**Background**

Pepper growers under plastic move their harvest by hand along narrow soil lanes. Pickers push carts that sink, then lift full crates at the lane's end. A regional farm-machinery firm wants to sell them a battery-driven tracked platform robot. It carries crates down the lane, raises them to working height and is steered from a standing console or by radio.

**Goals**

- Carry 200 kg, with two 600 x 400 mm crates in each layer.
- Load at 600 mm or lower; raise the load to at least 1,000 mm within 15 s.
- Drive at 0.5 m/s or more, climb a 10% ramp fully loaded, and turn on the spot on a 2 m headland.
- Work 4 hours at an average of 500 W from a 24 V supply.
- With dead batteries, staff must still be able to lower the load, reach the batteries and push the machine away.
- Last 50,000 lifts.

**Constraints**

- Lanes are 800 mm wide. Keep 90 mm free above the ground between the tracks.
- Mean ground pressure, loaded and level, is at most 25 kPa. Empty mass is at most 350 kg.
- Growers own plug-in racks with two round 20 mm legs, 480 mm apart. They must fit at the front and on both sides. A rack holds 50 kg, centred 300 mm out, as part of the 200 kg.
- The operator's handhold takes 200 N.
- The air is damp and dusty, up to 40 °C, with mud and spray below.
- EN 1570-1 (lifting tables), ISO 13854 (crushing gaps) and EN 1175 (truck electrics) apply.
- Volume is 40 a year, at a middle price. The maker is a small steel fabricator with a machine shop. There is no budget for dies or moulds, and welding is by hand.

The designer's answer:

**What the lane and soil fix**

1. **Track contact.** At the mass limit, 350 + 200 kg on 25 kPa needs 550 x 9.81 / 25,000 = 0.216 m². Two 180 mm rubber tracks with 615 mm on the ground give 0.221 m². Tracks 150 wide would need 720 mm of contact and a longer machine.

2. **Width.** The track centres are 550 apart. Over the roller bolts the machine is 739 wide, which leaves 30 a side in the lane. Between the tracks 370 remains for a folded tub, 340 wide.

3. **Running gear.** Each side has four 124 mm twin-disc rollers outside the track's guide teeth and one single-disc idler between them. The idler slides 80 back for fitting the track, and two M12 eye rods tension it. There is no suspension: at walking pace I accept the jolts and save the pivots.

**Getting two drives into a 340 mm tub**

4. **Layout.** Motor and brake alone measure 130 + 42 = 172 mm in line. Half the tub's inside is 167, and a reducer has to fit too. So the motors lie lengthwise and drive hollow-output bevel-planetary reducers, 50:1.

5. **Torque.** An 800 W motor gives 2.55 N m x 50 x 0.85 = 108 N m at the sprocket.
   - Turning on the spot, with friction 0.6: 0.6 x 4,895 N x 0.615 / 4 = 452 N m. Over the 0.55 m between tracks that is 821 N each, or 78 N m on the 95.5 mm pitch radius. Rolling drag of 10% adds 23, which leaves little to spare.
   - The loaded ramp needs (487 + 487) / 2 x 0.0955 = 47 N m, with 10% rolling drag.
   - The 4 N m spring-applied brakes hold 200 N m a side; the ramp asks 23.

6. **Bearings.** Track pull must not load the reducer. A turned housing carries the 30 mm shaft in two 6206 bearings, and the reducer sits on the housing's own turned face. At 200 N m the pull is 2.1 kN, 44 mm outside the outer bearing: 92 N m on 2,651 mm³ is 35 MPa, or 74 together with the drive torque. An 8 mm plate outside the wall spreads the pull into the tub.

**Raising 200 kg from almost flat**

7. **Lift type.** A mast at the console would hang the load 585 mm out and carry 1,150 N m at every height. A single-stage scissor supports the deck at points 706 to 949 mm apart and folds flat. Arms with 950 between pins, going from 3.2° to 42°, lift it 583.

8. **Cylinder position.** A cylinder pushing the lower rollers along would start at cot 3.2° = 17.9 times the load, 35 kN for the payload alone. Set at a slant between offset lugs on the two frames, it starts at 4.6 times and ends at 4.8. With deck and arms that is about 10.9 kN at the start and 11.5 at the top. A 50 mm piston does that at 55 and 58 bar; relief is at 65.

9. **Price of the offset.** With the deck up, the barrel pushes 100 mm from its cross tube's axis: 11.5 kN x 0.1 = 1.15 kN m of twist. The 50 x 50 x 4 tube therefore ends on 6.35 mm doublers along the inner arms. The rod's tube has gussets down to the outer arms.

10. **Arms and pivots.** The arms are 50 x 25 x 3 tube in S355, with 20 mm pins in PTFE-lined bushes. The arms pass each other at 30 mm, and the rails' top flanges stand 25 from the arms, for EN 1570-1 and ISO 13854. Rear rollers run in folded rails below and under two plate runways above. A keeper under the upper axle stops a loaded front rack from tipping the deck.

11. **Hydraulics over a screw.** A check valve holds the load, a relief valve limits it, and a hand valve and hand pump come with the power pack. At 1.8 L/min the 138 mm stroke takes 9 s.

**A deck that is also a socket**

12. The deck is a 2.28 mm folded pan, 1,060 x 680, on 35 x 35 x 2 tubes. Tubes behind 22 mm holes, 480 apart, take the rack legs at the front and sides. Two posts and a 12 mm bar keep crates off the console lamp.

**Power, cables and stopping**

13. Two 12 V, 100 Ah LiFePO4 batteries in series hold 2,400 Wh; the duty needs 500 x 4 = 2,000. They sit low, ahead of the motors.

14. Battery cables run clipped along the tub's floor. They and the motor leads rise into the console through their own grommets, apart from the thin leads. A partition separates oil from electrics. The hose has a half loop at the cylinder, and the deck needs no wire.

15. Both battery poles are insulated from the frame. Contactor, brake, pump and valve coils are fed through closed contacts in the stop button, brake release and charge socket, so each cuts them without software. Apart from the two hand knobs, the lift moves only while its console switch is held, never by radio. The switch's own contacts carry the coils' current, 0.7 A for the pump's starter and 0.8 A for the valve: if it only signalled the board, a firmware fault could keep the deck moving after the knob is let go.

**Making 40 a year**

- Sheet and plate: laser-cut and folded, which needs no special dies. Tub, rails, beams, deck and console are weldments of these.
- Frames: sawn stock tube; pivot seats are reamed after welding.
- Wheels, axles, pins, housings and hubs: turned.
- Sprockets: laser-cut C45 with hardened teeth.
- Finish: powder coat, masked at running faces; plating on pins and axles.
- Bought: tracks, motors, reducers, brakes, bearings, cylinder, power pack, batteries, driver and controls.

**Assembly and service**

1. Weld the frames, ream the pivots, coat.
2. Fit the bearing housings from inside the tub, then gearmotors, shafts, hubs and sprockets.
3. Bolt on the track beams with idlers, then rollers and side plates.
4. With the idlers back, lift on the tracks, rear end first, and tension them.
5. Fit batteries and clips, then scissor, deck and console.
6. Bleed the lift and proof-load the standing deck at 125%.

For service, pins through the rails lock the lower axle at 25° or 42°.

**Check against the brief**

- Payload: to be tested. Near the top it needs 58 bar against 65, which leaves 7 for friction.
- Crates: met; 800 x 600 on 1,028 x 680 clear.
- Heights: met, 525 against at most 600 and 1,107 against at least 1,000. Time: met, 9 of 15 s.
- Speed: met, 3,000 / 50 = 60 rpm x 0.6 m = 0.6 m/s against 0.5.
- Ramp: met, 47 of 108 N m.
- Headland: about 1.5 m swept without racks; to be tested on soil. Missed with a rack: one 600 mm long sweeps about 2.6 m at the front and just over 2 m at a side. Question to the buyer: may it come off before the turn?
- Four hours: met, 83% of the charge.
- Console and radio steering: to be tested. Joystick and receiver are fitted; a hand transmitter with a spring-centred stick is bought as a set with the receiver.
- Dead batteries: lowering and access met. One knob lowers the deck, and another pumps it up empty in about 70 strokes. A handle frees both brakes, but pushing is to be tested: 10% rolling drag alone is 293 N with the machine empty, and what the back-driven reducers and motors add must be worked out.
- 50,000 lifts: to be tested, once a fatigue sum for the yoke welds is done. The deck skin and the yoke welds need inspection after proof loading.
- Lane: met, 739 of 800 without side racks. Missed with one: at 600 mm long it makes the machine about 1,310 wide. Question to the buyer: are side racks only for use outside the lanes? Clearance: met, 110 under the cross tubes, or 92 with the lugs sunk in, against 90.
- Ground pressure: met, 22 of 25 kPa. Mass: met; the pieces add up to 299 of 350 kg, 5% over my 285 kg budget.
- Racks: they fit, but legs 200 mm long sag about 2° in the wider tubes. That the sockets carry 50 kg isn't shown: only 4 mm of skin is left under each hole, and its strength has to be calculated. With a full front rack, the rest on the deck's front half and the deck raised, the centre of mass is 129 mm behind the front roller and about 0.8 m up. It tips at about 9°; the ramp is 5.7°, and soft soil or a sudden stop can use up that margin. So a tilt switch on the electrical plate lets the pump run only within 3° of level. The deck-down switch holds a relay on the control board; without it the track motors stay off and the brakes on, at the price of lowering the deck for every move. From 3° there are 6° left, or 65 mm of sinking at the front over the 615 of contact. To be tested.
- Handhold: met; at most 127 MPa in the rod, if one leg takes the whole pull, and 27 in the console studs, which yield at 235 and 320.
- Heat and dirt: the closed console runs about 19 K above the air, so 59 °C on a 40 °C day; the units' ratings have to be compared with that. To be tested.
- Standards: missed at the crushing gaps; the rest is to be assessed. Small gaps remain unguarded at the stop pads, rear rollers and rod yoke. That is why the lift is hold-to-run. Hold-to-run doesn't guard a second person's hands: a folding skirt must close in the scissor, yet open for the batteries and service pins. How it folds into the 52 mm between rails and deck frame, clear of the arms, has to be worked out.
- Price: not costed.

**Open points**

Needed before release:
- The folding skirt, which the model below doesn't have.
- The buyer's answers on the front and side racks, since a no would change the machine.
- The sums still owed above: strength of the rack sockets, fatigue of the yoke welds, force to push the machine, and the units' ratings against 59 °C.

design.py (build123d, millimetres) builds the pieces and their assembly, and ends with product, the parts list, where each made piece names the folder of its shop programs. Its other words: bodies: what moves as one, the first standing still; joins: how the copies of a body hold; joints: a tree, each at 0 in the pose drawn; loops: pins that close a linkage; couples: gears, screws, belts and cables; rolls: how it runs on the floor; cables: drawn only; order: each copy with the way it comes from, and how far; show: about six seconds of the product at work; along: threaded on before the wire is fixed; carries: the load of its use; yearly: how many are made in a year; spec: the ratings, loads, sizes and flows of such a product; drives: what moves each axis; tools: tool points with their payload; tolerances: datums, sizes and fits that matter, by piece. Part 1 of 4:

FILE: design.py
"""Tracked greenhouse platform robot: two rubber tracks, a hydraulic scissor deck and a control console.

x runs across, y from the deck's front edge back to the console, z up. It drives toward -y; its left side is +x.
"""
import math

from build123d import *


SIDES = (1, -1)  # left, right
UP = (Align.CENTER, Align.CENTER, Align.MIN)
DOWN = (Align.CENTER, Align.CENTER, Align.MAX)
PITCHES = {3: 0.5, 4: 0.7, 6: 1, 8: 1.25, 10: 1.5, 12: 1.75}
CLEAR = {3: 3.2, 4: 4.5, 6: 6.6, 8: 9, 10: 11, 12: 13}
CLINCH = {3: 4.2, 4: 5.4}  # holes for press-in standoffs and nuts
LEAD = 0.5  # lead-in chamfer of seats and shaft ends
DRILL_POINT = 0.3  # height of a 118 degree point, in diameters

# Sheet and plate gauges
T_SCREEN = 1.52
T_SKIN = 1.9
T_DECK = 2.28
T_TUB = 3.04
T_BEAM = 4.76
T_FORK = 6.35
T_PAD = 7.94
T_LUG = 9.53
T_SPROCKET = 15.88

# Rubber track 180 x 60 x 36
TRACK_X = 275
TRACK_W = 180
TRACK_PITCH = 60
TRACK_LINKS = 36
TRACK_IN, TRACK_OUT = 12, 8  # carcass inside and outside the cords
TRACK_PHASE = 47  # first steel core, along the cords from the front roller
LUG_H, LUG_ROOT, LUG_TIP = 18, 24, 13
LUG_ROWS = ((16, 0, 0), (52, -17, 0), (89, -27, 4))  # across the track, along it, height lost at the shoulder
GUIDE_GAP, GUIDE_W, GUIDE_H = 28, 13, 22
WINDOW_L, WINDOW_W = 26, 22  # openings for the sprocket's teeth

# Wheels
ROLLER_D = 124
ROLLER_YS = tuple(360 + 205 * k for k in range(4))
ROLLER_Z = LUG_H + TRACK_OUT + TRACK_IN + ROLLER_D / 2
ROLLER_W, ROLLER_GAP, ROLLER_HUB = 96, 64, 60
ROLLER_SPAN, ROLLER_COLLAR, ROLLER_PCD = 44, 26, 90  # between its bearings
IDLER_D, IDLER_Z = 150, 222
IDLER_T, IDLER_W, IDLER_HUB = 22, 80, 68
IDLER_SPAN, IDLER_COLLAR, IDLER_PCD = 22, 31, 108
IDLER_BACK = 80  # from taut: 90 of slack, to lift the guide teeth over the wheels; it also goes 20 forward
WHEEL_HOLE, WHEEL_HOLES, WHEEL_EDGE = 22, 5, 2
AXLE_THREAD, AXLE_DRILL = 30, 36  # depths of the M12 holes in the axle ends
ROLLER_BEARING, IDLER_BEARING, DRIVE_BEARING = (20, 47, 14), (25, 52, 15), (30, 62, 16)  # 6204, 6205, 6206
CIRCLIPS = {47: (1.75, 49.5, 1.85, 6.4, 4.4, 7.3), 52: (2, 55, 2.15, 6.7, 4.7, 7.6), 62: (2, 65, 2.15, 7.3, 5.5, 8.1)}  # DIN 472: thickness, groove, slot, lug, width, gap
SEAL_W, SEAT_SHOULDER, BEARING_FLOAT = 7, 3, 0.2  # of each bearing only the ring that turns is tight, and each pair has end float
SEAT_GRIP, SEAT_PLAY = 0.02, 0.01  # wheels: bores N7, axles g6
SEAT_RISE, JOURNAL_PLAY = 0.01, 0.04  # drive: housing H7, seats m5, and the shaft beyond them a little under size
SPROCKET_Y, SPROCKET_Z = 1048, 228
SPROCKET_TEETH = 10
SPROCKET_R = SPROCKET_TEETH * TRACK_PITCH / math.tau
TOOTH_H, TOOTH_ROOT, TOOTH_TIP = 16, 20, 9

# Track beams
BEAM_W, BEAM_R = 162, 5
BEAM_TOP, BEAM_LOW = 175, 78
BEAM_NOSE, BEAM_CHIN, BEAM_END = 285, 312, 1015
BEAM_NOTCHES = ((68, BEAM_NOSE, 340), (30, BEAM_NOSE, 462), (30, BEAM_END, 950))  # width and ends, for guide teeth, idler and sprocket
ROLLER_AXLE_L = BEAM_W - 2 * T_BEAM - 0.5  # goes in freely; its bolts draw the flanges up to it
FORK_GAP, FORK_SLOT, FORK_TIP, FORK_ROOT = 88, 25.4, 25, 40
IDLER_AXLE_L, IDLER_WASHER = FORK_GAP + 2 * T_FORK + 1, (13, 37, 3)  # the washers are clamped to the axle, and clear the fork
TENSION_Y, TENSION_W, TENSION_TOP = 480, 152, 243
EYE_D, EYE_W, EYE_L, EYE_PLAIN = 25, 14, 220, 22  # DIN 444 LB eye rod, threaded up to its neck
EYE_X = IDLER_AXLE_L / 2 + IDLER_WASHER[2] + EYE_W / 2

# Chassis
TUB_W, TUB_LOW, TUB_R = 340, 150, 3.5
TUB_FRONT, TUB_REAR = 160, 1245
VENT_Y, VENT_Z, VENT = 940, 340, (200, 36)
SCREEN_LAP, SCREEN_SLOT, SCREEN_PITCH, SCREEN_SLOTS = 8, (42, 1.6), (46, 4), (4, 8)
UPRIGHT, UPRIGHT_X, UPRIGHT_LOW, UPRIGHT_L = (60, 40, 2), 130, 127, 250
CROSS, CROSS_YS = (40, 40, 3), ((ROLLER_YS[0] + ROLLER_YS[1]) / 2, (ROLLER_YS[2] + ROLLER_YS[3]) / 2)
PAD_L, PAD_LOW, PAD_BOLTS, PAD_BOLT_Z = 124, 102, 84, 135
PAD_X = TRACK_X - BEAM_W / 2 - T_PAD
STIFFENER, STIFFENER_Z, STIFFENER_L = (10, 25, 1.5), 292, 780
DOUBLER_L, DOUBLER_SHOULDER = 192, 312
FOOT_W, FOOT_LOW, FOOT_TOP, FOOT_R = 490, 345, 480, 5
LASHING_X, LASHING_Z = 220, 392
SHELF, SENSOR_Z = (100, 30), 371  # the upper switch sees the glide axle over the last 12 of its travel, in which the pump runs down
DOWN_SENSOR_Y = 330  # the lower one sees an inner arm over the last 15 of the deck's travel
SENSOR, SENSOR_SCREWS = (36, 26, 23), 26

# Drive, along the sprocket's axis from the outside of the doubler
DRIVE_X = TUB_W / 2 + T_PAD
PILOT_D, PILOT_L, DRIVE_PCD = 80, 4, 100  # reducer face: 80 pilot, four M10 on 100
HOUSING_FLANGE, HOUSING_T, HOUSING_D, HOUSING_L, HOUSING_THROAT = 126, 10, 76, 73, 50
WALL_Z = -T_PAD - T_TUB
REDUCER_Z = WALL_Z - HOUSING_T
BEARING_ZS, DRIVE_BALL = (-2, 45), 9.5
DRIVE_CLIP_Z = BEARING_ZS[1] + DRIVE_BEARING[2] + BEARING_FLOAT
SHAFT_D, SHAFT_COLLAR, SHAFT_IN, SHAFT_OUT = 30, 37, -115, 150
SHAFT_WASHER = (13, 35, 5)  # DIN 6340
KEY, KEY_DEPTH, KEY_RISE, KEY_ZS = (8, 7, 70), 4, 3.3, (-74, 111)  # DIN 6885; 80 MPa on the flank at 200 N m
KEY_SEAT = KEY[0] - 0.03  # P9
SLEEVE_D, SLEEVE_L = 40, 14
PILOT_PLAY = 0.02
HUB_Z = BEARING_ZS[1] + DRIVE_BEARING[2] + SLEEVE_L
HUB_D, HUB_L, HUB_SPIGOT, HUB_PCD, HUB_BOLTS = 96, 76, 52, 76, 6
HUB_T = TRACK_X - T_SPROCKET / 2 - DRIVE_X - HUB_Z
REDUCER, REDUCER_FACE, PLANETARY_D, CROWN_D, RATIO = (140, 140, 100), 120, 84, 120, 50
MOTOR_SQUARE, MOTOR_D, MOTOR_L, MOTOR_FLANGE, MOTOR_BOLTS, MOTOR_SHAFT = 86, 84, 130, 10, 69.6, 14
MOTOR_BOX_Z, MOTOR_BOX_OUT = 70, 80
BRAKE_D, BRAKE_L, BRAKE_PCD, BRAKE_ROOM = 87, 42.3, 72, 83
LEVER_Z, LEVER_L, LEVER_SWING, RELEASE_STROKE = 30, 102, 10, 18  # the brake's hand release

# Scissor lift
PIVOT_Y, BASE_Z, DECK_PIVOT_Z = 80, 410, 463
ARM, ARM_L, ARM_END = (25, 50, 3), 950, 25  # length between pins
ARM_GAP, FINGER_GAP = 30, 25  # EN 1570-1, between the arms; ISO 13854, beside them
OUTER_X = 145
INNER_X = OUTER_X - ARM[0] - ARM_GAP
FOLDED = math.degrees(math.asin((DECK_PIVOT_Z - BASE_Z) / ARM_L))
RAISED = 42
PIN_D, PIN_PLAY, PIN_HEAD, PIN_HEAD_T, PIN_TAIL, SPRING_PIN = 20, 0.03, 30, 3, 12, (6, 30)
LONG_PIN, SHORT_PIN = 110, 65
BUSH_D, BUSH_L, BUSH_T, BUSH_GRIP = 23, 16.5, 1.5, 0.05
END_PLAY, GLIDE_PLAY = 0.5, 0.3  # a side, between welded frames and beside a glide roller
BOSS_D, BOSS_L = 30, 31
PIVOT_TUBE, DECK_PIVOT_TUBE = (30, 6), (35, 8)
RAIL, RAIL_R, RAIL_X, RAIL_FRONT, RAIL_END = (25, 50, T_TUB), 3, 197, 40, 1036
RAIL_EDGE, RAIL_NOSE = OUTER_X + ARM[0] / 2 + FINGER_GAP, 15  # behind its nose the top flange stands back from the arms
FRONT_TUBE, FRONT_TUBE_L = (20, 50, 2), 360
GLIDE_D, GLIDE_W, GLIDE_X, GLIDE_BUSH_L = 43, 16, 173.5, 15  # rollers in the rails
GLIDE_AXLE_D, GLIDE_AXLE_L, GLIDE_GROOVE = 25, 386, (19, 1.3)  # bright bar h9
TUB_TOP = BASE_Z - GLIDE_D / 2 - RAIL[2]
BASE_BOSS_D, BASE_BOSS_L, RAIL_HOLE = 36, RAIL[0] - RAIL[2], 24
YOKE = (50, 50, 4)  # cross tubes that carry the cylinder
BARREL_YOKE, BARREL_PIN = 165, (120, -150)  # along and above the inner arms
ROD_YOKE, ROD_PIN = 422, (370, 42)  # along and above the outer arms
ARM_DOUBLER, ARM_DOUBLER_TAPER = (-65, 165), (30, 12)  # its ends, from the barrel's yoke
GUSSET_X, GUSSET_L, GUSSET_TOE = 150, 150, 6  # over the outer arm's outer wall, where the rod's pin clears it
YOKE_VENT, GUSSET_VENT = 4, 8
SADDLE_PLAY, SADDLE_R, SADDLE_HORN = 0.5, 6, 12  # the yoke's seat in the barrel lugs
LUG_GAP, LUG_R, LUG_BORE = 66, 24, 20.2
CYLINDER_D, CYLINDER_BORE, CYLINDER_ROD, CYLINDER_CLOSED, CYLINDER_EYE = 60, 50, 25, 316, (40, 65)
PORT_AT, PORT_OUT, PORT_ELBOW = 44, 50, 24  # behind the piston with the deck down
PROP_D, PROP_GRIP, PROP_DEPTH, PROP_SLOT, PROP_SLOPES = 10.2, 30, 37, (20, 11), (25, RAISED)  # a service pin goes through each rail into the glide axle
STOP_PAD = (16, PROP_GRIP, 4)

# Deck
DECK_W, DECK_L, DECK_EDGE, DECK_R = 680, 1060, 35, 2.5  # its rear edge rises 25 clear of the lamp and 55 of the console
DECK_TUBE, REAR_TUBE = (35, 35, 2), (30, 20, 2)  # the arms' ends swing under the rear one
RUNWAY_Z = DECK_PIVOT_Z + GLIDE_D / 2
DECK_LOW = RUNWAY_Z + 3
DECK_TOP = DECK_LOW + DECK_TUBE[1] + T_DECK
DECK_INSET = 5  # the frame stops short of the skin's bends
SOCKET_D, SOCKET_X, SOCKET_YS, SOCKET_DROP = 22, 240, (275, 755), 20
POST_D, POST_H, POST_EDGE, POST_X, POST_Y = 18, 175, 2, 320, 1037
POST_BOLT_ZS = (624, 689)
LOAD_STOP = (12, 616, 12)  # keeps crates from under the lamp
KEEPER_SLOT, KEEPER_ROOT, KEEPER_TIP = 26, 48, 25
HANGER_X = 112

# Console
CONSOLE_W, CONSOLE_FRONT, CONSOLE_TOP, CONSOLE_R = 380, 1115, 1262, 3
CONSOLE_D = TUB_REAR - CONSOLE_FRONT
CONSOLE_LOW = FOOT_TOP + T_BEAM
CONSOLE_STUDS = [(s * 171, y) for s in SIDES for y in (1137, 1219)]
GROMMETS = {"plus": (-130, 1160), "motors": (-78, 1160), "minus": (-26, 1160), "signals": (-78, 1212), "hose": (138, 1165)}
GROMMET_HOLE, GROMMET_BORE, GROMMET_D, GROMMET_BARB = 40, 32, 46, 43
FLOOR_WINDOW = (-156, -1, 1133, 1238)
PARTITION_X, PARTITION_GROMMET = 0.5, (1195, 752)  # between oil and electrics
DOOR_W, DOOR_LOW, DOOR_TOP, DOOR_LAP, DOOR_LAND, GASKET_T = 320, 515, 1110, 27, 16, 2.2
DOOR_Z = (DOOR_LOW + DOOR_TOP) / 2
DOOR_SCREWS = [(s * (DOOR_W / 2 + DOOR_LAND), DOOR_Z + 140 * k) for s in SIDES for k in range(-2, 3)]
DOOR_SCREWS += [(s * 60, z) for s in SIDES for z in (DOOR_LOW - DOOR_LAND, DOOR_TOP + DOOR_LAND)]
RIVET_HOLE, RIVET_HEAD, RIVET_HEAD_T = 9, 13, 1.5  # the door is drawn down onto the heads of M6 rivet nuts
LAMP_D, LAMP_LENS, LAMP_L, LAMP_Z, LAMP_BOLTS, LAMP_BOLT_Z, LAMP_FOOT = 112, 100, 28, 1195, 30, 1133, 15
EARTH = (-105, 559)
STOP_AT, STOP_HEAD, JOYSTICK_AT = (-28, 1152), 60, (-102, 1152)
GRAB_X, GRAB_Y, GRAB_W, GRAB_H, GRAB_D, GRAB_R, GRAB_SINK = 112, 1152, 112, 32, 8, 16, 8
PANEL_HOLE, PANEL_Z, CONTROL_DEPTH = 22.3, 1185, 47
KEY_X, LIFT_SWITCH_X, GAUGE_X, AERIAL_X, GAUGE_D, AERIAL_D = -135, -75, 60, 145, 52, 12
ISOLATOR_AT, CHARGE_AT, FLUSH_D, FLUSH_SCREWS = (-115, 300), (115, 300), 44, 60  # on the rear wall
CHARGE_FUSE_AT, RELEASE_AT, RELEASE_TAIL = (-115, 235), (0, SPROCKET_Z + LEVER_L), CONTROL_DEPTH + RELEASE_STROKE + 3

# Battery bay and electrics
BATTERY, BATTERY_GAP, BATTERY_Y, TERMINAL = (260, 168, 215), 12, 566, (96, 50)  # they lift out between the raised outer arms
TRAY_LIP, TRAY_PLAY, TRAY_R = 25, 2, 2
BATTERY_Z = TUB_LOW + T_TUB + T_SKIN
CLAMP, CLAMP_RODS, CLAMP_ROD_L, CLAMP_ROD_TOP = (140, 60), 90, 250, 388
CLIP_W, CLIP_BAND, CLIP_LINER, CLIP_LEGS, CLIP_STUD = 15, 1, 1.8, 2.2, (6, 15)  # P-clips, on press-in studs
CLIP_WALL = CLIP_BAND + CLIP_LINER
CLIP_REACH = {10: 14.5, 12: 15, 15: 16}  # from the cable to the stud, by the cable's diameter
CLIP_RUBBER = {10: (5.65, 284), 12: (6.25, 288), 15: (7.08, 292)}  # along the lower leg, and round the loop
BATTERY_CABLE, MOTOR_LEAD, LOOM_D, HOSE_D = 10, 12, 15, 12
HOSE_Z, HOSE_CLIPS, LOOM_Y = 292, (450, 710), 1060
FLOOR_RUNS = {"plus": (-47, 1, (890, 1015)), "minus": (-18, -1, (915, 1040))}  # x, side of the studs, their y
CABLE_BAR_H, CABLE_BAR_Z = 26, 365
RISERS = {"plus": (-125, BATTERY_CABLE, -1), "right": (-88, MOTOR_LEAD, -1), "left": (-68, MOTOR_LEAD, 1), "minus": (-24, BATTERY_CABLE, 1),
          "hose": (146, HOSE_D, -1)}  # x, diameter, side of the stud
MOUNT_H, MOUNT_ZS = 30, (597, 875, 1093)  # rails across the console
MOUNT_Y = CONSOLE_FRONT + T_SKIN + CONSOLE_R + T_PAD
PACK_X, PACK_Y, PACK_Z, PACK_SPAN, PACK_T = 83, 1184, 690, 130, 4
KNOB_SPAN, KNOB_Y, KNOB_D, KNOB_STEM, VALVE_STROKE, PUMP_STROKE = 54, 1252, 30, 14, 3, 25  # lowering valve and hand pump, worked from outside
PACK_BOLTS = [(PACK_X + s * PACK_SPAN / 2, z) for s in SIDES for z in MOUNT_ZS[:2]]
PLATE_X, PLATE_W, PLATE_LOW, PLATE_TOP = -80, 156, 585, 1105
PLATE_BOLTS = [(PLATE_X + s * 66, z) for s in SIDES for z in MOUNT_ZS]
PLATE_Y = MOUNT_Y + T_TUB
POSTS_Y = PLATE_Y + 30  # the plane of the heavy terminals
UNIT_FOOT = 3
UNITS = {  # place on the plate, and screw holes from there
    "contactor": ((-130, 655), [(0, -36), (0, 36)]),
    "bus": ((-28, 655), [(0, -36), (0, 36)]),
    "driver": ((-78, 800), [(a, b) for a in (-68, 68) for b in (-45, 45)]),
    "fuse": ((-78, 705), [(-24, 0), (24, 0)]),
    "diode": ((-75, 642), [(-24, 0), (24, 0)]),
    "converter": ((-115, 1050), [(-32, 0), (32, 0)]),
    "receiver": ((-38, 1050), [(-24, 0), (24, 0)]),
    "tilt": ((-70, 1013), [(-32, 0), (32, 0)]),
}
BOARD, BOARD_R, BOARD_AT, BOARD_HOLES, STANDOFF_L = (150, 100, 1.6), 3, (-80, 950), (140, 66), 10
BOARD_Y = PLATE_Y - T_TUB + STANDOFF_L
POWER_PLUG, SIGNAL_PLUG = (3.96, 3.9, 8.5, 16.5), (2.5, 4.9, 5.8, 9.8)  # JST VH and XH, mated: pitch, length beyond the pins, width, height
VH_HOLE, SOCKET_ROW = 1.7, 43
# Place and number of ways: no two of a row are alike, so each plug fits its own socket only
POWER_SOCKETS = {"supply": (-59.5, 2), "stop": (-38.5, 4), "pack": (-17, 5), "brakes": (9, 6), "lamp": (31, 3), "contactor": (54.5, 7)}
SIGNAL_SOCKETS = {"gauge": (-57, 2), "receiver": (-42, 3), "lift switch": (-21, 6), "joystick": (1, 4), "driver": (21, 5), "deck": (48, 7)}


def track_wheels(idler_y):
    """Centre and cord radius of the four wheels that the track bends round, in the order of its loop."""
    roller = ROLLER_D / 2 + TRACK_IN
    return [(ROLLER_YS[0], ROLLER_Z, roller), (ROLLER_YS[-1], ROLLER_Z, roller), (SPROCKET_Y, SPROCKET_Z, SPROCKET_R), (idler_y, IDLER_Z, IDLER_D / 2 + TRACK_IN)]


def track_runs(idler_y):
    """Straights and arcs of the cord line: wheel, outward angle at the start, straight length, arc angle."""
    wheels, straights = track_wheels(idler_y), []
    for (ya, za, ra), (yb, zb, rb) in zip(wheels, wheels[1:] + wheels[:1]):
        far = math.hypot(yb - ya, zb - za)
        straights.append((math.atan2(zb - za, yb - ya) - math.acos((ra - rb) / far), math.sqrt(far**2 - (ra - rb) ** 2)))
    runs = []
    for k, (out, length) in enumerate(straights):
        runs += [(wheels[k], out, length, 0), (wheels[(k + 1) % 4], out, 0, (straights[(k + 1) % 4][0] - out) % math.tau)]
    return runs


def tensioned():
    """Where the idler stands when the track is taut."""
    y = ROLLER_YS[0]
    for _ in range(40):
        y += (sum(length + arc * wheel[2] for wheel, _, length, arc in track_runs(y)) - TRACK_PITCH * TRACK_LINKS) / 2
    return y


IDLER_Y = tensioned()
TRACK_RUNS = track_runs(IDLER_Y)


def on_track(s, high=0.0):
    """y, z and outward angle of the point s along the cords and high above them."""
    s %= TRACK_PITCH * TRACK_LINKS
    for (y, z, r), out, length, arc in TRACK_RUNS:
        if s <= length + arc * r + 1e-6:
            along, out = (s, out) if length else (0, out + s / r)
            return y + (r + high) * math.cos(out) - along * math.sin(out), z + (r + high) * math.sin(out) + along * math.cos(out), out
        s -= length + arc * r


CORES = [TRACK_PHASE + TRACK_PITCH * k for k in range(TRACK_LINKS)]
TOOTH_ANGLE = math.degrees(max(on_track(s + TRACK_PITCH / 2) for s in CORES)[2])  # the rearmost opening lies on a tooth


def scissor(angle):
    """The inner and the outer frame at that slope of the arms."""
    return Location((0, PIVOT_Y, BASE_Z), (angle, 0, 0)), Location((0, PIVOT_Y, BASE_Z + ARM_L * math.sin(math.radians(angle))), (-angle, 0, 0))


def at(frame, *point):
    return tuple((frame * Pos(*point)).position)


def cylinder_length(angle):
    inner, outer = scissor(angle)
    return math.dist(at(inner, 0, *BARREL_PIN), at(outer, 0, *ROD_PIN))


def circle(pcd, count, start=0):
    return [(pcd / 2 * math.cos(math.radians(start + 360 * k / count)), pcd / 2 * math.sin(math.radians(start + 360 * k / count))) for k in range(count)]


def grid(across, high):
    return [(a * across / 2, b * high / 2) for a in SIDES for b in SIDES]


ARM_DOUBLER_X = INNER_X - ARM[0] / 2 - T_FORK
BOSS_IN = OUTER_X - BOSS_L / 2
CENTRE_TUBE_L = 2 * (BOSS_IN - BUSH_T - END_PLAY)
BASE_TUBE_L = 2 * (RAIL_X - RAIL[0] - BUSH_T - END_PLAY)
LONG_PIN_X = OUTER_X + BOSS_L / 2 + BUSH_T + END_PLAY  # under the head
SHORT_PIN_X = RAIL_X + END_PLAY
PROP_YS = [PIVOT_Y + ARM_L * math.cos(math.radians(a)) for a in PROP_SLOPES]
SENSOR_YS = [DOWN_SENSOR_Y, PROP_YS[-1]]
BATTERY_TOP = BATTERY_Z + BATTERY[2]
CABLE_BAR_Y = POSTS_Y + MOTOR_LEAD / 2 + CLIP_WALL
RISER_STUDS = [x + side * CLIP_REACH[d] for x, d, side in RISERS.values()]
HOSE_STUD_Z = HOSE_Z + CLIP_REACH[HOSE_D]
FLOOR_STUDS = [(CLIP_REACH[LOOM_D], LOOM_Y, 1), *((x + side * CLIP_REACH[BATTERY_CABLE], y, side) for x, side, ys in FLOOR_RUNS.values() for y in ys)]
DECK_BAYS = [(a, b - DECK_TUBE[0] / 2) for a, b in zip((DECK_INSET, *(y + DECK_TUBE[0] / 2 for y in SOCKET_YS)), SOCKET_YS)]
REAR_TUBE_LOW = DECK_TOP - T_DECK - REAR_TUBE[1]
POST_LOW = REAR_TUBE_LOW - 4  # the posts are welded from below
STOP_POST = (*STOP_PAD[:2], DECK_LOW - STOP_PAD[2] - TUB_TOP - RAIL[1])
CONSOLE_H = CONSOLE_TOP - T_TUB - CONSOLE_LOW
TRAY = (BATTERY[0] + 2 * (TRAY_PLAY + T_SKIN), 2 * BATTERY[1] + BATTERY_GAP + 2 * (TRAY_PLAY + T_SKIN))


# ---------------------------------------------------------------- sketches that several pieces use


def half(*points):
    """Half section of a turned piece, from diameters and heights."""
    with BuildSketch(Plane.XZ) as section:
        Polygon(*[(d / 2, z) for d, z in points], align=None)
    return section.sketch


def bent(line, t, r, plane=Plane.XZ):
    """Section of folded sheet: line runs along one face, the metal lies to its left, r is the inside radius."""
    points = [Vector(*p) for p in line]
    ways = [(b - a).normalized() for a, b in zip(points, points[1:])]
    lefts = [Vector(-w.Y, w.X) for w in ways]
    others = [p + (a + b) * (t / (1 + a.dot(b))) for p, a, b in zip(points, lefts[:1] + lefts, lefts + lefts[-1:])]
    with BuildSketch(plane) as section:
        Polygon(*[(p.X, p.Y) for p in points + others[::-1]], align=None)
        for p, q, a, b in zip(points[1:], others[1:], ways, ways[1:]):
            outer, inner = (p, q) if a.cross(b).Z > 0 else (q, p)
            fillet(section.vertices().sort_by_distance(inner)[0], r)
            fillet(section.vertices().sort_by_distance(outer)[0], r + t)
    return section.sketch


def box_section(size, plane=Plane.XZ):
    w, h, wall = size
    with BuildSketch(plane) as section:
        RectangleRounded(w, h, 2 * wall)
        RectangleRounded(w - 2 * wall, h - 2 * wall, wall, mode=Mode.SUBTRACT)
    return section.sketch


def blind_hole(d, depth, mouth, way, drill=None, drilled=None):
    """Half section of a hole on the axis: d to depth from the face at mouth, then the drill and its point."""
    drill, drilled = drill or d, drilled or depth
    steps = [(0, 0), (d, 0), (d, depth), (drill, depth), (drill, drilled), (0, drilled + DRILL_POINT * drill)]
    return half(*[(a, mouth + way * b) for a, b in dict.fromkeys(steps)])


def tube(size, length):
    """A sawn length of box section along y, about its middle."""
    with BuildPart() as piece:
        extrude(box_section(size), amount=length / 2, both=True)
    return piece.part


def tray(w, length, high, t, r):
    """Sheet with four edges folded up; their ends nearly meet at the corners."""
    with BuildPart() as piece:
        for a, b, plane in ((w, length, Plane.XZ), (length, w, Plane.YZ)):
            extrude(bent([(-a / 2, high), (-a / 2, 0), (a / 2, 0), (a / 2, high)], t, r, plane), amount=b / 2 - r - t, both=True)
            with BuildSketch(plane):
                with Locations(*[(s * (a - t) / 2, (high + r + t) / 2) for s in SIDES]):
                    Rectangle(t, high - r - t)
            extrude(amount=b / 2 - t - 0.2, both=True)
    return piece.part


# ---------------------------------------------------------------- chassis


def make_tub():
    """Its origin is at the underside, in the middle of the front edge."""
    x, high, length, front = TUB_W / 2, TUB_TOP - TUB_LOW - T_TUB, TUB_REAR - TUB_FRONT - T_TUB - T_BEAM, TUB_FRONT + T_TUB
    with BuildPart() as tub:
        extrude(bent([(-RAIL_X, high), (-x, high), (-x, 0), (x, 0), (x, high), (RAIL_X, high)], T_TUB, TUB_R), amount=length, dir=(0, 1, 0))
        with BuildSketch(Plane.YZ):
            with Locations((VENT_Y - front, VENT_Z - TUB_LOW)):
                RectangleRounded(*VENT, 12)  # cooling air for the motors
            with Locations((SPROCKET_Y - front, SPROCKET_Z - TUB_LOW)):
                Circle(HOUSING_D / 2 + 0.75)
                with Locations(*circle(DRIVE_PCD, 4, 45)):
                    Circle(CLEAR[10] / 2 + 0.5)
        extrude(amount=TUB_W, both=True, mode=Mode.SUBTRACT)
        with Locations(*[Plane.YZ.offset(x) * Pos(y - front, HOSE_STUD_Z - TUB_LOW) for y in HOSE_CLIPS]):
            Hole(CLIP_STUD[0] / 2, T_TUB)
        with BuildSketch():
            with Locations(*[(a, y - front) for a, y, _ in FLOOR_STUDS]):
                Circle(CLIP_STUD[0] / 2)
            with Locations(*[(s * CLAMP_RODS / 2, BATTERY_Y - front) for s in SIDES]):
                Circle(CLEAR[8] / 2)
            with Locations(*[(s * 140, y) for s in SIDES for y in (30, length - 30)]):
                Circle(6)  # drains
        extrude(amount=T_TUB, mode=Mode.SUBTRACT)
    return tub.part


def make_vent_screen():
    """Lies behind a vent and keeps out the soil that the track sheds"""
    with BuildPart() as screen:
        with BuildSketch():
            RectangleRounded(VENT[0] + 2 * SCREEN_LAP, VENT[1] + 2 * SCREEN_LAP, SCREEN_LAP)
            with GridLocations(*SCREEN_PITCH, *SCREEN_SLOTS):
                Rectangle(*SCREEN_SLOT, mode=Mode.SUBTRACT)
        extrude(amount=T_SCREEN)
    return screen.part


def make_front_panel():
    with BuildPart() as panel:
        with BuildSketch() as flat:
            Rectangle(TUB_W, UPRIGHT_LOW + UPRIGHT_L + 5 - TUB_LOW, align=(Align.CENTER, Align.MIN))
            fillet(flat.vertices(), TUB_R + T_TUB)
        extrude(amount=T_TUB)
    return panel.part


def make_rear_wall():
    """Closes the tub and the console's foot"""
    x, w, step, top = TUB_W / 2, FOOT_W / 2, FOOT_LOW - TUB_LOW, FOOT_TOP - TUB_LOW
    with BuildPart() as wall:
        with BuildSketch() as flat:
            Polygon((-x, 0), (x, 0), (x, step), (w, step), (w, top), (-w, top), (-w, step), (-x, step), align=None)
            fillet(flat.vertices().group_by(Axis.Y)[-1], FOOT_R + T_BEAM)
            fillet(flat.vertices().group_by(Axis.Y)[0], TUB_R + T_TUB)
            with Locations(*[(a, z - TUB_LOW) for a, z in (ISOLATOR_AT, CHARGE_AT)]):
                Circle(FLUSH_D / 2 + 0.5, mode=Mode.SUBTRACT)
                with GridLocations(FLUSH_SCREWS, 0, 2, 1):
                    Circle(2, mode=Mode.SUBTRACT)  # M4
            with Locations(*[(a, z - TUB_LOW) for a, z in (CHARGE_FUSE_AT, RELEASE_AT)]):
                Circle(PANEL_HOLE / 2 + 0.1, mode=Mode.SUBTRACT)
        extrude(amount=T_BEAM)
    return wall.part


def make_foot_front():
    """Straddles the tub; its origin is in the middle of its top edge."""
    w, high, seat = FOOT_W / 2, FOOT_TOP - FOOT_LOW, TUB_TOP - FOOT_TOP
    with BuildPart() as plate:
        with BuildSketch() as flat:
            Polygon((-w, 0), (-w, -high), (-RAIL_X - 1, -high), (-RAIL_X - 1, seat), (RAIL_X + 1, seat), (RAIL_X + 1, -high), (w, -high), (w, 0), align=None)
            fillet(flat.vertices().group_by(Axis.Y)[-1], FOOT_R + T_BEAM)
            with Locations(*[(s * LASHING_X, LASHING_Z - FOOT_TOP) for s in SIDES]):
                Circle(CLEAR[10] / 2, mode=Mode.SUBTRACT)
        extrude(amount=T_BEAM)
    return plate.part


def make_foot_cover():
    w, high = FOOT_W / 2, FOOT_TOP - FOOT_LOW
    with BuildPart() as cover:
        extrude(bent([(w, -high), (w, 0), (-w, 0), (-w, -high)], T_BEAM, FOOT_R), amount=CONSOLE_D / 2 - T_BEAM, both=True)
        with Locations(*[(x, y - CONSOLE_FRONT - CONSOLE_D / 2) for x, y in GROMMETS.values()]):
            Hole(GROMMET_HOLE / 2, 2 * T_BEAM)
    return cover.part


def make_upright():
    return tube(UPRIGHT, UPRIGHT_L)


def make_cross_tube():
    return tube(CROSS, 2 * PAD_X)


def make_side_stiffener():
    return tube(STIFFENER, STIFFENER_L)


def make_front_tube():
    return tube(FRONT_TUBE, FRONT_TUBE_L)


def make_beam_pad():
    """Its origin lies midway between the two bolts"""
    with BuildPart() as pad:
        with BuildSketch():
            with Locations((0, PAD_LOW - PAD_BOLT_Z)):
                RectangleRounded(PAD_L, BEAM_TOP - BEAM_R - PAD_LOW, 8, align=(Align.CENTER, Align.MIN))
            with GridLocations(PAD_BOLTS, 0, 2, 1):
                Circle(CLEAR[12] / 2 + 0.5, mode=Mode.SUBTRACT)
            with Locations((0, TUB_LOW - CROSS[1] / 2 - PAD_BOLT_Z)):
                Circle(4, mode=Mode.SUBTRACT)  # vents the cross tube
        extrude(amount=T_PAD)
    return pad.part


def make_drive_doubler():
    """Takes the track's pull from the bearing housing to the tub's floor and, behind the vent, to its flange"""
    y, leg = DOUBLER_L / 2, VENT_Y + VENT[0] / 2 + 4 - SPROCKET_Y
    low, shoulder, top = (z - SPROCKET_Z for z in (TUB_LOW, DOUBLER_SHOULDER, TUB_TOP - T_TUB - TUB_R))
    with BuildPart() as plate:
        with BuildSketch() as flat:
            Polygon((-y, low), (y, low), (y, top), (leg, top), (leg, shoulder), (-y, shoulder), align=None)
            fillet(flat.vertices(), 12)
            Circle(HOUSING_D / 2 + 0.3, mode=Mode.SUBTRACT)
        extrude(amount=T_PAD)
        with Locations(*[(x, y, T_PAD) for x, y in circle(DRIVE_PCD, 4, 45)]):
            Hole(CLEAR[10] / 2)
    return plate.part


def make_sensor_shelf():
    """Its origin is under the sensor"""
    with BuildPart() as shelf:
        with BuildSketch() as flat:
            with Locations((T_TUB - TUB_W / 2 + INNER_X, 0)):
                Rectangle(*SHELF, align=(Align.MIN, Align.CENTER))
            fillet(flat.vertices().group_by(Axis.X)[-1], 4)
            with GridLocations(SENSOR_SCREWS, 0, 2, 1):
                Circle(2, mode=Mode.SUBTRACT)  # M4
        extrude(amount=T_BEAM)
    return shelf.part


def make_cable_bar():
    """Spans the tub behind the rising cables and carries their clips"""
    with BuildPart() as bar:
        with BuildSketch():
            Rectangle(TUB_W - 2 * T_TUB, CABLE_BAR_H)
            with Locations(*[(x, 0) for x in RISER_STUDS]):
                Circle(CLIP_STUD[0] / 2, mode=Mode.SUBTRACT)
        extrude(amount=T_BEAM)
    return bar.part


def base_rail(side):
    """A folded channel along y from its front end, its back on x = 0; side -1 is the mirror image."""
    deep, h, axle_z = RAIL[0], RAIL[1] / 2, BASE_Z - TUB_TOP - RAIL[1] / 2
    with BuildPart() as rail:
        extrude(bent([(-deep, -h), (0, -h), (0, h), (-deep, h)], RAIL[2], RAIL_R), amount=RAIL_END - RAIL_FRONT, dir=(0, 1, 0))
        with Locations((RAIL_EDGE - RAIL_X, RAIL_NOSE, 0)):
            Box(deep, RAIL_END, h, align=(Align.MAX, Align.MIN, Align.MIN), mode=Mode.SUBTRACT)
        with BuildSketch(Plane.YZ):
            with Locations((PIVOT_Y - RAIL_FRONT, axle_z)):
                Circle(RAIL_HOLE / 2)
            with Locations(*[(y - RAIL_FRONT, axle_z) for y in PROP_YS]):
                SlotOverall(*PROP_SLOT)
        extrude(amount=-RAIL[2], mode=Mode.SUBTRACT)
        if side < 0:
            mirror(about=Plane.YZ, mode=Mode.REPLACE)
    return rail.part


def make_left_rail():
    return base_rail(1)


def make_right_rail():
    return base_rail(-1)


def boss(d, length):
    with BuildPart() as piece:
        Cylinder(d / 2, length, align=UP)
        Cylinder(BUSH_D / 2, length, align=UP, mode=Mode.SUBTRACT)  # H7, for the bushes
        chamfer(piece.edges().filter_by(GeomType.CIRCLE), LEAD)
    return piece.part


def make_base_boss():
    return boss(BASE_BOSS_D, BASE_BOSS_L)


def make_battery_tray():
    with BuildPart() as pan:
        add(tray(*TRAY, TRAY_LIP, T_SKIN, TRAY_R))
        with GridLocations(CLAMP_RODS, 0, 2, 1):
            Cylinder(CLEAR[8] / 2 + 0.5, 2 * T_SKIN, mode=Mode.SUBTRACT)
    return pan.part


def make_battery_clamp():
    with BuildPart() as bar:
        with BuildSketch():
            RectangleRounded(*CLAMP, 8)
            with GridLocations(CLAMP_RODS, 0, 2, 1):
                Circle(CLEAR[8] / 2, mode=Mode.SUBTRACT)
        extrude(amount=T_FORK)
    return bar.part


def make_stop_post():
    """Keeps the lowered deck's frame 52 above the rail, and stows a service pin"""
    with BuildPart() as post:
        Box(*STOP_POST)
        Cylinder(PROP_D / 2, STOP_POST[1], rotation=(90, 0, 0), mode=Mode.SUBTRACT)
    return post.part


def make_stop_pad():
    with BuildPart() as pad:
        with BuildSketch():
            RectangleRounded(*STOP_PAD[:2], 3)
        extrude(amount=STOP_PAD[2])
    return pad.part


# ---------------------------------------------------------------- running gear


def flank(top, plane):
    """Side view of the beam's flanges and of the side plate, from the axis of the front roller."""
    y, z, knee = ROLLER_YS[0], ROLLER_Z, BEAM_TOP - 3 * BEAM_R
    corners = [(BEAM_NOSE, top), (BEAM_NOSE, knee), (BEAM_CHIN, BEAM_LOW), (BEAM_END, BEAM_LOW), (BEAM_END, top)]
    with BuildSketch(plane) as flat:
        Polygon(*[(a - y, b - z) for a, b in corners], align=None)
        fillet(flat.vertices().group_by(Axis.Y)[0], 10)
        with Locations(*[(a - y, 0) for a in ROLLER_YS]):
            Circle(CLEAR[12] / 2, mode=Mode.SUBTRACT)
    return flat.sketch


def make_track_beam():
    """Holed alike on both flanges, so that it suits either side"""
    x, y, top, low = BEAM_W / 2, ROLLER_YS[0], BEAM_TOP - ROLLER_Z, BEAM_LOW - ROLLER_Z
    with BuildPart() as beam:
        extrude(bent([(x, low), (x, top), (-x, top), (-x, low)], T_BEAM, BEAM_R), amount=BEAM_END, both=True)
        extrude(flank(BEAM_TOP + 1, Plane.YZ), amount=BEAM_W, both=True, mode=Mode.INTERSECT)
        with BuildSketch(Plane.YZ):
            with Locations(*[(a + s * PAD_BOLTS / 2 - y, PAD_BOLT_Z - ROLLER_Z) for a in CROSS_YS for s in SIDES]):
                Circle(CLEAR[12] / 2)
        extrude(amount=BEAM_W, both=True, mode=Mode.SUBTRACT)
        with BuildSketch(Plane.XY.offset(top)):
            for w, end, inner in BEAM_NOTCHES:
                with Locations((0, end - y)):
                    RectangleRounded(w, 2 * abs(inner - end), 10)
        extrude(amount=-T_BEAM, mode=Mode.SUBTRACT)
    return beam.part


def make_side_plate():
    with BuildPart() as plate:
        extrude(flank(BEAM_TOP, Plane.XY), amount=T_SKIN)
        fillet(plate.edges().filter_by(Axis.Z).group_by(Axis.Y)[-1], 5)
    return plate.part


def make_idler_fork():
    """The idler's axle slides in its open slot; its origin is on the axle, with the track taut"""
    low, nose, lug = BEAM_TOP - IDLER_Z, BEAM_NOSE - IDLER_Y, TENSION_Y - IDLER_Y
    with BuildPart() as fork:
        with BuildSketch() as flat:
            Polygon((nose, low), (lug, low), (lug, low + 20), (lug - 28, low + 20), (IDLER_BACK + FORK_ROOT, FORK_ROOT), (nose, FORK_TIP), align=None)
            fillet(flat.vertices().sort_by(Axis.Y)[-2:], 8)
            SlotCenterToCenter(2 * IDLER_BACK, FORK_SLOT, mode=Mode.SUBTRACT)
            chamfer(flat.vertices().group_by(Axis.X)[0].sort_by(Axis.Y)[1:3], 2)
        extrude(amount=T_FORK)
    return fork.part


def make_tension_lug():
    with BuildPart() as lug:
        with BuildSketch() as flat:
            Rectangle(TENSION_W, TENSION_TOP - BEAM_TOP, align=(Align.CENTER, Align.MIN))
            fillet(flat.vertices().group_by(Axis.Y)[-1], 12)
            chamfer(flat.vertices().group_by(Axis.Y)[0], 8)
            with Locations(*[(s * EYE_X, IDLER_Z - BEAM_TOP) for s in SIDES]):
                Circle(CLEAR[12] / 2, mode=Mode.SUBTRACT)
        extrude(amount=T_PAD)
    return lug.part


def wheel_bore(bearing, span, width):
    """Half section of a wheel's bore: each bearing goes in from its own side up to the middle shoulder, with a circlip groove outside it."""
    d, (_, groove, slot, *_) = bearing[1] - SEAT_GRIP, CIRCLIPS[bearing[1]]
    z = span / 2 + bearing[2]
    side = [(bearing[1] - 2 * SEAT_SHOULDER, span / 2), (d, span / 2)]
    side += [(d, z), (groove, z), (groove, z + slot), (d, z + slot), (d, width / 2 - LEAD), (d + 2 * LEAD, width / 2), (0, width / 2)]
    return half(*side, *[(a, -b) for a, b in side[::-1]])


def make_bottom_roller():
    """Twin discs that run outside the track's guide teeth"""
    with BuildPart() as roller:
        with Locations(*[(0, 0, s * (ROLLER_W + ROLLER_GAP) / 4) for s in SIDES]):
            Cylinder(ROLLER_D / 2, (ROLLER_W - ROLLER_GAP) / 2)
        chamfer(roller.edges().filter_by(GeomType.CIRCLE), WHEEL_EDGE)
        Cylinder(ROLLER_HUB / 2, ROLLER_W)
        revolve(wheel_bore(ROLLER_BEARING, ROLLER_SPAN, ROLLER_W), Axis.Z, mode=Mode.SUBTRACT)
        with PolarLocations(ROLLER_PCD / 2, WHEEL_HOLES):
            Cylinder(WHEEL_HOLE / 2, ROLLER_W, mode=Mode.SUBTRACT)
    return roller.part


def make_idler():
    """A single disc that runs between the guide teeth"""
    with BuildPart() as idler:
        Cylinder(IDLER_D / 2, IDLER_T)
        chamfer(idler.edges().filter_by(GeomType.CIRCLE), WHEEL_EDGE)
        Cylinder(IDLER_HUB / 2, IDLER_W)
        chamfer([e for k in (0, -1) for e in idler.edges().group_by(Axis.Z)[k]], LEAD)
        revolve(wheel_bore(IDLER_BEARING, IDLER_SPAN, IDLER_W), Axis.Z, mode=Mode.SUBTRACT)
        with PolarLocations(IDLER_PCD / 2, WHEEL_HOLES):
            Cylinder(WHEEL_HOLE / 2, IDLER_W, mode=Mode.SUBTRACT)
    return idler.part


def axle(bearing, length, collar, span):
    """On each side of the collar a ground journal for bearing and seal; both ends tapped M12"""
    with BuildPart() as piece:
        Cylinder((bearing[0] - SEAT_PLAY) / 2, length)
        chamfer(piece.edges().filter_by(GeomType.CIRCLE), 2 * LEAD)
        Cylinder(collar / 2, span - BEARING_FLOAT)
        for s in SIDES:
            revolve(blind_hole(12, AXLE_THREAD, s * length / 2, -s, 10.2, AXLE_DRILL), Axis.Z, mode=Mode.SUBTRACT)
    return piece.part


def make_roller_axle():
    return axle(ROLLER_BEARING, ROLLER_AXLE_L, ROLLER_COLLAR, ROLLER_SPAN)


def make_idler_axle():
    return axle(IDLER_BEARING, IDLER_AXLE_L, IDLER_COLLAR, IDLER_SPAN)


# ---------------------------------------------------------------- track drive


def make_bearing_housing():
    """Its flange lies inside the tub, and the reducer sits on its turned face and pilot, so no welded face comes between their bearings."""
    d, (_, groove, slot, *_) = DRIVE_BEARING[1], CIRCLIPS[DRIVE_BEARING[1]]
    with BuildPart() as housing:
        with Locations((0, 0, REDUCER_Z)):
            Cylinder(HOUSING_FLANGE / 2, HOUSING_T, align=UP)
            Cylinder(HOUSING_D / 2, HOUSING_L - REDUCER_Z, align=UP)
            Cylinder((PILOT_D - PILOT_PLAY) / 2, PILOT_L, align=DOWN)
        Cylinder(HOUSING_THROAT / 2, 2 * HOUSING_L, mode=Mode.SUBTRACT)
        with Locations((0, 0, BEARING_ZS[0])):
            Cylinder(d / 2, 2 * HOUSING_L, align=UP, mode=Mode.SUBTRACT)  # H7, for both bearings and the seal
        with Locations((0, 0, DRIVE_CLIP_Z)):
            Cylinder(groove / 2, slot, align=UP, mode=Mode.SUBTRACT)
        rims = housing.edges().filter_by(GeomType.CIRCLE)
        chamfer(rims.group_by(Axis.Z)[-1] + rims.group_by(Axis.Z)[0].sort_by(SortBy.RADIUS)[-1:] + rims.group_by(SortBy.RADIUS)[-1], LEAD)
        with Locations(*[(x, y, REDUCER_Z) for x, y in circle(DRIVE_PCD, 4, 45)]):
            Cylinder(CLEAR[10] / 2, HOUSING_T, align=UP, mode=Mode.SUBTRACT)
    return housing.part


def make_drive_shaft():
    """A bearing seat on each side of the collar; its ends slide into the reducer and the sprocket hub, and are keyed there."""
    with BuildPart() as shaft:
        with Locations((0, 0, SHAFT_IN)):
            Cylinder((SHAFT_D - JOURNAL_PLAY) / 2, SHAFT_OUT - SHAFT_IN, align=UP)
        chamfer(shaft.edges().filter_by(GeomType.CIRCLE), 2 * LEAD)
        with Locations((0, 0, BEARING_ZS[0])):
            Cylinder((SHAFT_D + SEAT_RISE) / 2, BEARING_ZS[1] + DRIVE_BEARING[2] - BEARING_ZS[0], align=UP)
        with Locations((0, 0, BEARING_ZS[0] + DRIVE_BEARING[2])):
            Cylinder(SHAFT_COLLAR / 2, BEARING_ZS[1] - BEARING_ZS[0] - DRIVE_BEARING[2], align=UP)
        revolve(blind_hole(12, AXLE_THREAD, SHAFT_OUT, -1, 10.2, AXLE_DRILL), Axis.Z, mode=Mode.SUBTRACT)
        with BuildSketch(Plane.YZ.offset(SHAFT_D / 2 - KEY_DEPTH)):
            with Locations(*[(0, z) for z in KEY_ZS]):
                SlotCenterToCenter(KEY[2] - KEY[0], KEY_SEAT, rotation=90)
        extrude(amount=KEY_DEPTH, mode=Mode.SUBTRACT)
    return shaft.part


def make_seal_sleeve():
    with BuildPart() as sleeve:
        Cylinder(SLEEVE_D / 2, SLEEVE_L, align=UP)
        Cylinder(SHAFT_D / 2, SLEEVE_L, align=UP, mode=Mode.SUBTRACT)
        chamfer(sleeve.edges().filter_by(GeomType.CIRCLE), LEAD)
    return sleeve.part


def make_sprocket_hub():
    """Its flange shields the seal from dirt."""
    with BuildPart() as hub:
        Cylinder(HUB_D / 2, HUB_T, align=UP)
        Cylinder(HUB_SPIGOT / 2, HUB_L, align=UP)
        Cylinder(SHAFT_D / 2, HUB_L, align=UP, mode=Mode.SUBTRACT)
        rims = hub.edges().filter_by(GeomType.CIRCLE)
        chamfer(rims.group_by(Axis.Z)[0] + rims.group_by(Axis.Z)[-1], LEAD)
        Box(SHAFT_D / 2 + KEY_RISE, KEY[0], HUB_L, align=(Align.MIN, Align.CENTER, Align.MIN), mode=Mode.SUBTRACT)
        with Locations(*circle(HUB_PCD, HUB_BOLTS)):
            Cylinder(4, HUB_T, align=UP, mode=Mode.SUBTRACT)  # M8
    return hub.part


def make_sprocket():
    root = SPROCKET_R - TRACK_IN
    with BuildPart() as sprocket:
        with BuildSketch() as flat:
            Circle(root)
            with PolarLocations(root, SPROCKET_TEETH):
                Polygon((-2, -TOOTH_ROOT / 2), (TOOTH_H, -TOOTH_TIP / 2), (TOOTH_H, TOOTH_TIP / 2), (-2, TOOTH_ROOT / 2), align=None)
            fillet(flat.vertices(), 3)
            Circle(HUB_SPIGOT / 2 + 0.2, mode=Mode.SUBTRACT)
            with Locations(*circle(HUB_PCD, HUB_BOLTS)):
                Circle(CLEAR[8] / 2, mode=Mode.SUBTRACT)
        extrude(amount=T_SPROCKET)
    return sprocket.part


# ---------------------------------------------------------------- scissor lift


def make_scissor_arm():
    """Along y from its fixed pivot; the same for both frames."""
    with BuildPart() as arm:
        extrude(box_section(ARM, Plane.XZ.offset(ARM_END)), amount=ARM_L + 2 * ARM_END, dir=(0, 1, 0))
        with BuildSketch(Plane.YZ):
            with Locations((0, 0), (ARM_L / 2, 0)):
                Circle(BOSS_D / 2)
            with Locations((ARM_L, 0)):
                Circle(GLIDE_AXLE_D / 2)
        extrude(amount=ARM[0], both=True, mode=Mode.SUBTRACT)
        with Locations((0, ARM_L)):
            Cylinder(SPRING_PIN[0] / 2, ARM[1], mode=Mode.SUBTRACT)
    return arm.part


def make_arm_boss():
    return boss(BOSS_D, BOSS_L)


def pin_seat(length, head_x, pin):
    """Reamed depth in the end of a pivot tube, and where its spring pin stands."""
    return round(length / 2 - head_x + pin) + 3, head_x - pin + PIN_TAIL


def pivot_tube(size, length, head_x, pin):
    depth, cross = pin_seat(length, head_x, pin)
    with BuildPart() as piece:
        Cylinder(size[0] / 2, length)
        Cylinder(size[0] / 2 - size[1], length, mode=Mode.SUBTRACT)
        for s in SIDES:
            revolve(blind_hole(PIN_D, depth, s * length / 2, -s, PIN_D - 0.5), Axis.Z, mode=Mode.SUBTRACT)  # H7
        chamfer([piece.edges().filter_by(GeomType.CIRCLE).group_by(Axis.Z)[k].sort_by(SortBy.RADIUS)[0] for k in (0, -1)], LEAD)
        with Locations(*[Plane.YZ * Pos(0, s * cross) for s in SIDES]):
            Cylinder(SPRING_PIN[0] / 2, size[0], mode=Mode.SUBTRACT)
    return piece.part


def make_base_pivot_tube():
    return pivot_tube(PIVOT_TUBE, BASE_TUBE_L, SHORT_PIN_X, SHORT_PIN)


def make_centre_pivot_tube():
    return pivot_tube(PIVOT_TUBE, CENTRE_TUBE_L, LONG_PIN_X, LONG_PIN)


def make_deck_pivot_tube():
    return pivot_tube(DECK_PIVOT_TUBE, CENTRE_TUBE_L, LONG_PIN_X, LONG_PIN)


def pivot_pin(length):
    """20 f7, for the composite bushes; its origin is under the head."""
    with BuildPart() as pin:
        Cylinder((PIN_D - PIN_PLAY) / 2, length, align=DOWN)
        chamfer(pin.edges().group_by(Axis.Z)[0], 2 * LEAD)
        Cylinder(PIN_HEAD / 2, PIN_HEAD_T, align=UP)
        chamfer(pin.edges().group_by(Axis.Z)[-1], 2 * LEAD)
        with Locations(Plane.YZ * Pos(0, PIN_TAIL - length)):
            Cylinder(SPRING_PIN[0] / 2, PIN_D, mode=Mode.SUBTRACT)
    return pin.part

def make_long_pivot_pin():
    return pivot_pin(LONG_PIN)


def make_short_pivot_pin():
    return pivot_pin(SHORT_PIN)


def make_glide_axle():
    """Pushed through the arms once the frames are nested; drilled to suit either frame"""
    with BuildPart() as bar:
        Cylinder((PIN_D - PIN_PLAY) / 2, GLIDE_AXLE_L)  # f7
        chamfer(bar.edges().filter_by(GeomType.CIRCLE), LEAD)
        Cylinder(GLIDE_AXLE_D / 2, 2 * (GLIDE_X - GLIDE_PLAY))
        chamfer(bar.edges().filter_by(GeomType.CIRCLE).group_by(SortBy.RADIUS)[-1], LEAD)
        with Locations(*[(0, 0, s * (GLIDE_X + GLIDE_W + GLIDE_PLAY + GLIDE_GROOVE[1] / 2)) for s in SIDES]):
            Cylinder(PIN_D / 2, GLIDE_GROOVE[1], mode=Mode.SUBTRACT)
            Cylinder(GLIDE_GROOVE[0] / 2, GLIDE_GROOVE[1])  # DIN 471 groove
        with Locations(*[Plane.YZ * Pos(0, s * x) for s in SIDES for x in (INNER_X, OUTER_X)]):
            Cylinder(SPRING_PIN[0] / 2, GLIDE_AXLE_D, mode=Mode.SUBTRACT)
        for s in SIDES:
            revolve(blind_hole(PROP_D, PROP_DEPTH, s * GLIDE_AXLE_L / 2, -s), Axis.Z, mode=Mode.SUBTRACT)  # for the service pins
    return bar.part


def make_glide_roller():
    return boss(GLIDE_D, GLIDE_W)


def make_barrel_yoke():
    with BuildPart() as yoke:
        add(tube(YOKE, 2 * ARM_DOUBLER_X))
        Cylinder(YOKE_VENT / 2, YOKE[1], align=DOWN, mode=Mode.SUBTRACT)  # vent and drain
    return yoke.part


def make_arm_doubler():
    """Welded all round to an inner arm, along which it spreads the torque of the barrel's yoke; its origin is on the yoke's axis"""
    (front, rear), (run, drop), h = ARM_DOUBLER, ARM_DOUBLER_TAPER, ARM[1] / 2
    edge = [(rear, h - drop), (rear - run, h), (front + run, h), (front, h - drop)]
    with BuildPart() as doubler:
        with BuildSketch():
            Polygon(*edge, *[(u, -v) for u, v in edge[::-1]], align=None)
        extrude(amount=T_FORK)
    return doubler.part


def make_rod_yoke():
    return tube(YOKE, 2 * GUSSET_X)


def make_yoke_gusset():
    """Closes an end of the rod's yoke and ties it down to the outer arm, welded all round; its origin is in the middle of its foot"""
    foot, top, h = GUSSET_L / 2, YOKE[0] / 2 + GUSSET_TOE, YOKE[1]
    with BuildPart() as gusset:
        with BuildSketch():
            Polygon((-foot, 0), (foot, 0), (foot, GUSSET_TOE), (top, h), (-top, h), (-foot, GUSSET_TOE), align=None)
            with Locations((0, h / 2)):
                Circle(GUSSET_VENT / 2, mode=Mode.SUBTRACT)
        extrude(amount=T_FORK)
    return gusset.part


def make_barrel_lug():
    """A saddle, welded to the front, the underside and the back of its yoke; its origin is on the pin"""
    u, w, h = BARREL_YOKE - BARREL_PIN[0], -BARREL_PIN[1], YOKE[0] / 2
    back, top = u + h + SADDLE_HORN, w + h - 8
    with BuildPart() as lug:
        with BuildSketch():
            Circle(LUG_R)
            Polygon((LUG_R, 0), (back, w - h - 10), (back, top), (u - h - 16, top), (-LUG_R, w - 2 * h), (-LUG_R, 0), align=None)
            with Locations((u + SADDLE_PLAY / 2, w)):
                RectangleRounded(YOKE[0] + SADDLE_PLAY, YOKE[1], SADDLE_R, mode=Mode.SUBTRACT)
            Circle(LUG_BORE / 2, mode=Mode.SUBTRACT)
        extrude(amount=T_LUG)
    return lug.part


def make_rod_lug():
    """Wraps the front and the underside of its yoke; its origin is on the pin"""
    u, low, h = ROD_YOKE - ROD_PIN[0], ARM[1] / 2 - ROD_PIN[1], YOKE[0] / 2
    with BuildPart() as lug:
        with BuildSketch():
            Circle(LUG_R)
            Polygon((0, -LUG_R), (u - h, low - 16), (u + h - 12, low - 16), (u + h - 12, low), (u - h, low), (u - h, LUG_R), (0, LUG_R), align=None)
            Circle(LUG_BORE / 2, mode=Mode.SUBTRACT)
        extrude(amount=T_LUG)
    return lug.part


# ---------------------------------------------------------------- deck


def make_deck_skin():
    """Drawn as it is folded, face down."""
    with BuildPart() as skin:
        add(tray(DECK_W, DECK_L, DECK_EDGE, T_DECK, DECK_R))  # small open reliefs at the corners
        with Locations(*[Plane.XZ.offset(DECK_L / 2) * Pos(s * SOCKET_X, SOCKET_DROP) for s in SIDES]):
            Hole(SOCKET_D / 2, T_DECK)
        with Locations(*[Plane.YZ * Pos(y - DECK_L / 2, SOCKET_DROP) for y in SOCKET_YS]):
            Cylinder(SOCKET_D / 2, DECK_W, mode=Mode.SUBTRACT)
        with Locations(*[(s * POST_X, POST_Y - DECK_L / 2) for s in SIDES]):
            Cylinder(POST_D / 2 + 0.25, 2 * T_DECK, mode=Mode.SUBTRACT)
    return skin.part


def make_deck_cross_tube():
    """Also a socket for side extensions"""
    return tube(DECK_TUBE, DECK_W - 2 * DECK_INSET)


def make_deck_rear_tube():
    with BuildPart() as bar:
        add(tube(REAR_TUBE, DECK_W - 2 * DECK_INSET))
        with Locations(*[(0, s * POST_X, REAR_TUBE[1] / 2) for s in SIDES]):
            Hole(POST_D / 2)
    return bar.part


def make_load_stop():
    with BuildPart() as bar:
        Box(*LOAD_STOP)
    return bar.part


def make_deck_front_stringer():
    """Also a socket for a front extension"""
    return tube(DECK_TUBE, DECK_BAYS[0][1] - DECK_BAYS[0][0])


def make_deck_middle_stringer():
    return tube(DECK_TUBE, DECK_BAYS[1][1] - DECK_BAYS[1][0])


def rear_bay(z):
    """Upper edge of a plate that fits between the deck's last two cross tubes, from the rear; about the front tube's middle, at the height z."""
    front, rear, w, top, step = DECK_TUBE[0] / 2, POST_Y - SOCKET_YS[1], REAR_TUBE[0] / 2, DECK_TOP - T_DECK - z, REAR_TUBE_LOW - z
    return [(rear + w, step), (rear - w, step), (rear - w, top), (front, top)]


def make_deck_runway():
    """An upper glide roller runs under it; it hangs no lower than that, so it can't close on the rail"""
    edge = rear_bay(RUNWAY_Z)
    with BuildPart() as runway:
        with BuildSketch():
            Polygon(*edge, (edge[-1][0], 0), (edge[0][0], 0), align=None)
        extrude(amount=T_SPROCKET)
    return runway.part


def make_deck_keeper():
    """Hooks under the middle of the upper glide axle, so that the deck can't tip up"""
    edge, seat, raised = rear_bay(DECK_PIVOT_Z), DECK_LOW - DECK_PIVOT_Z, PROP_YS[-1] - SOCKET_YS[1] - 10
    front, rear, root = edge[-1][0], edge[0][0], raised - KEEPER_ROOT
    with BuildPart() as keeper:
        with BuildSketch() as flat:
            Polygon(*edge, (front, seat), (root, seat), (root, -KEEPER_ROOT), (rear, -KEEPER_TIP), align=None)
            fillet(flat.vertices().sort_by(Axis.Y)[0], 20)
            with Locations((rear, 0)):
                SlotCenterToCenter(2 * (rear - raised), KEEPER_SLOT, mode=Mode.SUBTRACT)
            chamfer(flat.vertices().group_by(Axis.X)[-1].sort_by(Axis.Y)[:3], 3)
        extrude(amount=T_FORK)
    return keeper.part


def make_deck_hanger():
    """Its origin is on the pivot"""
    front, rear, top, low = DECK_BAYS[0][0] - PIVOT_Y, DECK_BAYS[0][1] - PIVOT_Y, DECK_TOP - T_DECK - DECK_PIVOT_Z, DECK_LOW + 2 - DECK_PIVOT_Z
    with BuildPart() as hanger:
        with BuildSketch():
            Circle(LUG_R)
            Polygon((front, top), (front, low), (-LUG_R - 6, low), (-LUG_R, 0), (LUG_R, 0), (LUG_R + 30, low), (rear, low), (rear, top), align=None)
            Circle(DECK_PIVOT_TUBE[0] / 2 + 0.15, mode=Mode.SUBTRACT)
        extrude(amount=T_FORK)
    return hanger.part


def make_deck_post():
    with BuildPart() as post:
        Cylinder(POST_D / 2, DECK_TOP + POST_H - POST_LOW, align=UP)
        chamfer(post.edges().group_by(Axis.Z)[-1], POST_EDGE)
        with Locations(*[Plane.YZ * Pos(0, z - POST_LOW) for z in POST_BOLT_ZS]):
            Cylinder(CLEAR[6] / 2, POST_D, mode=Mode.SUBTRACT)
    return post.part
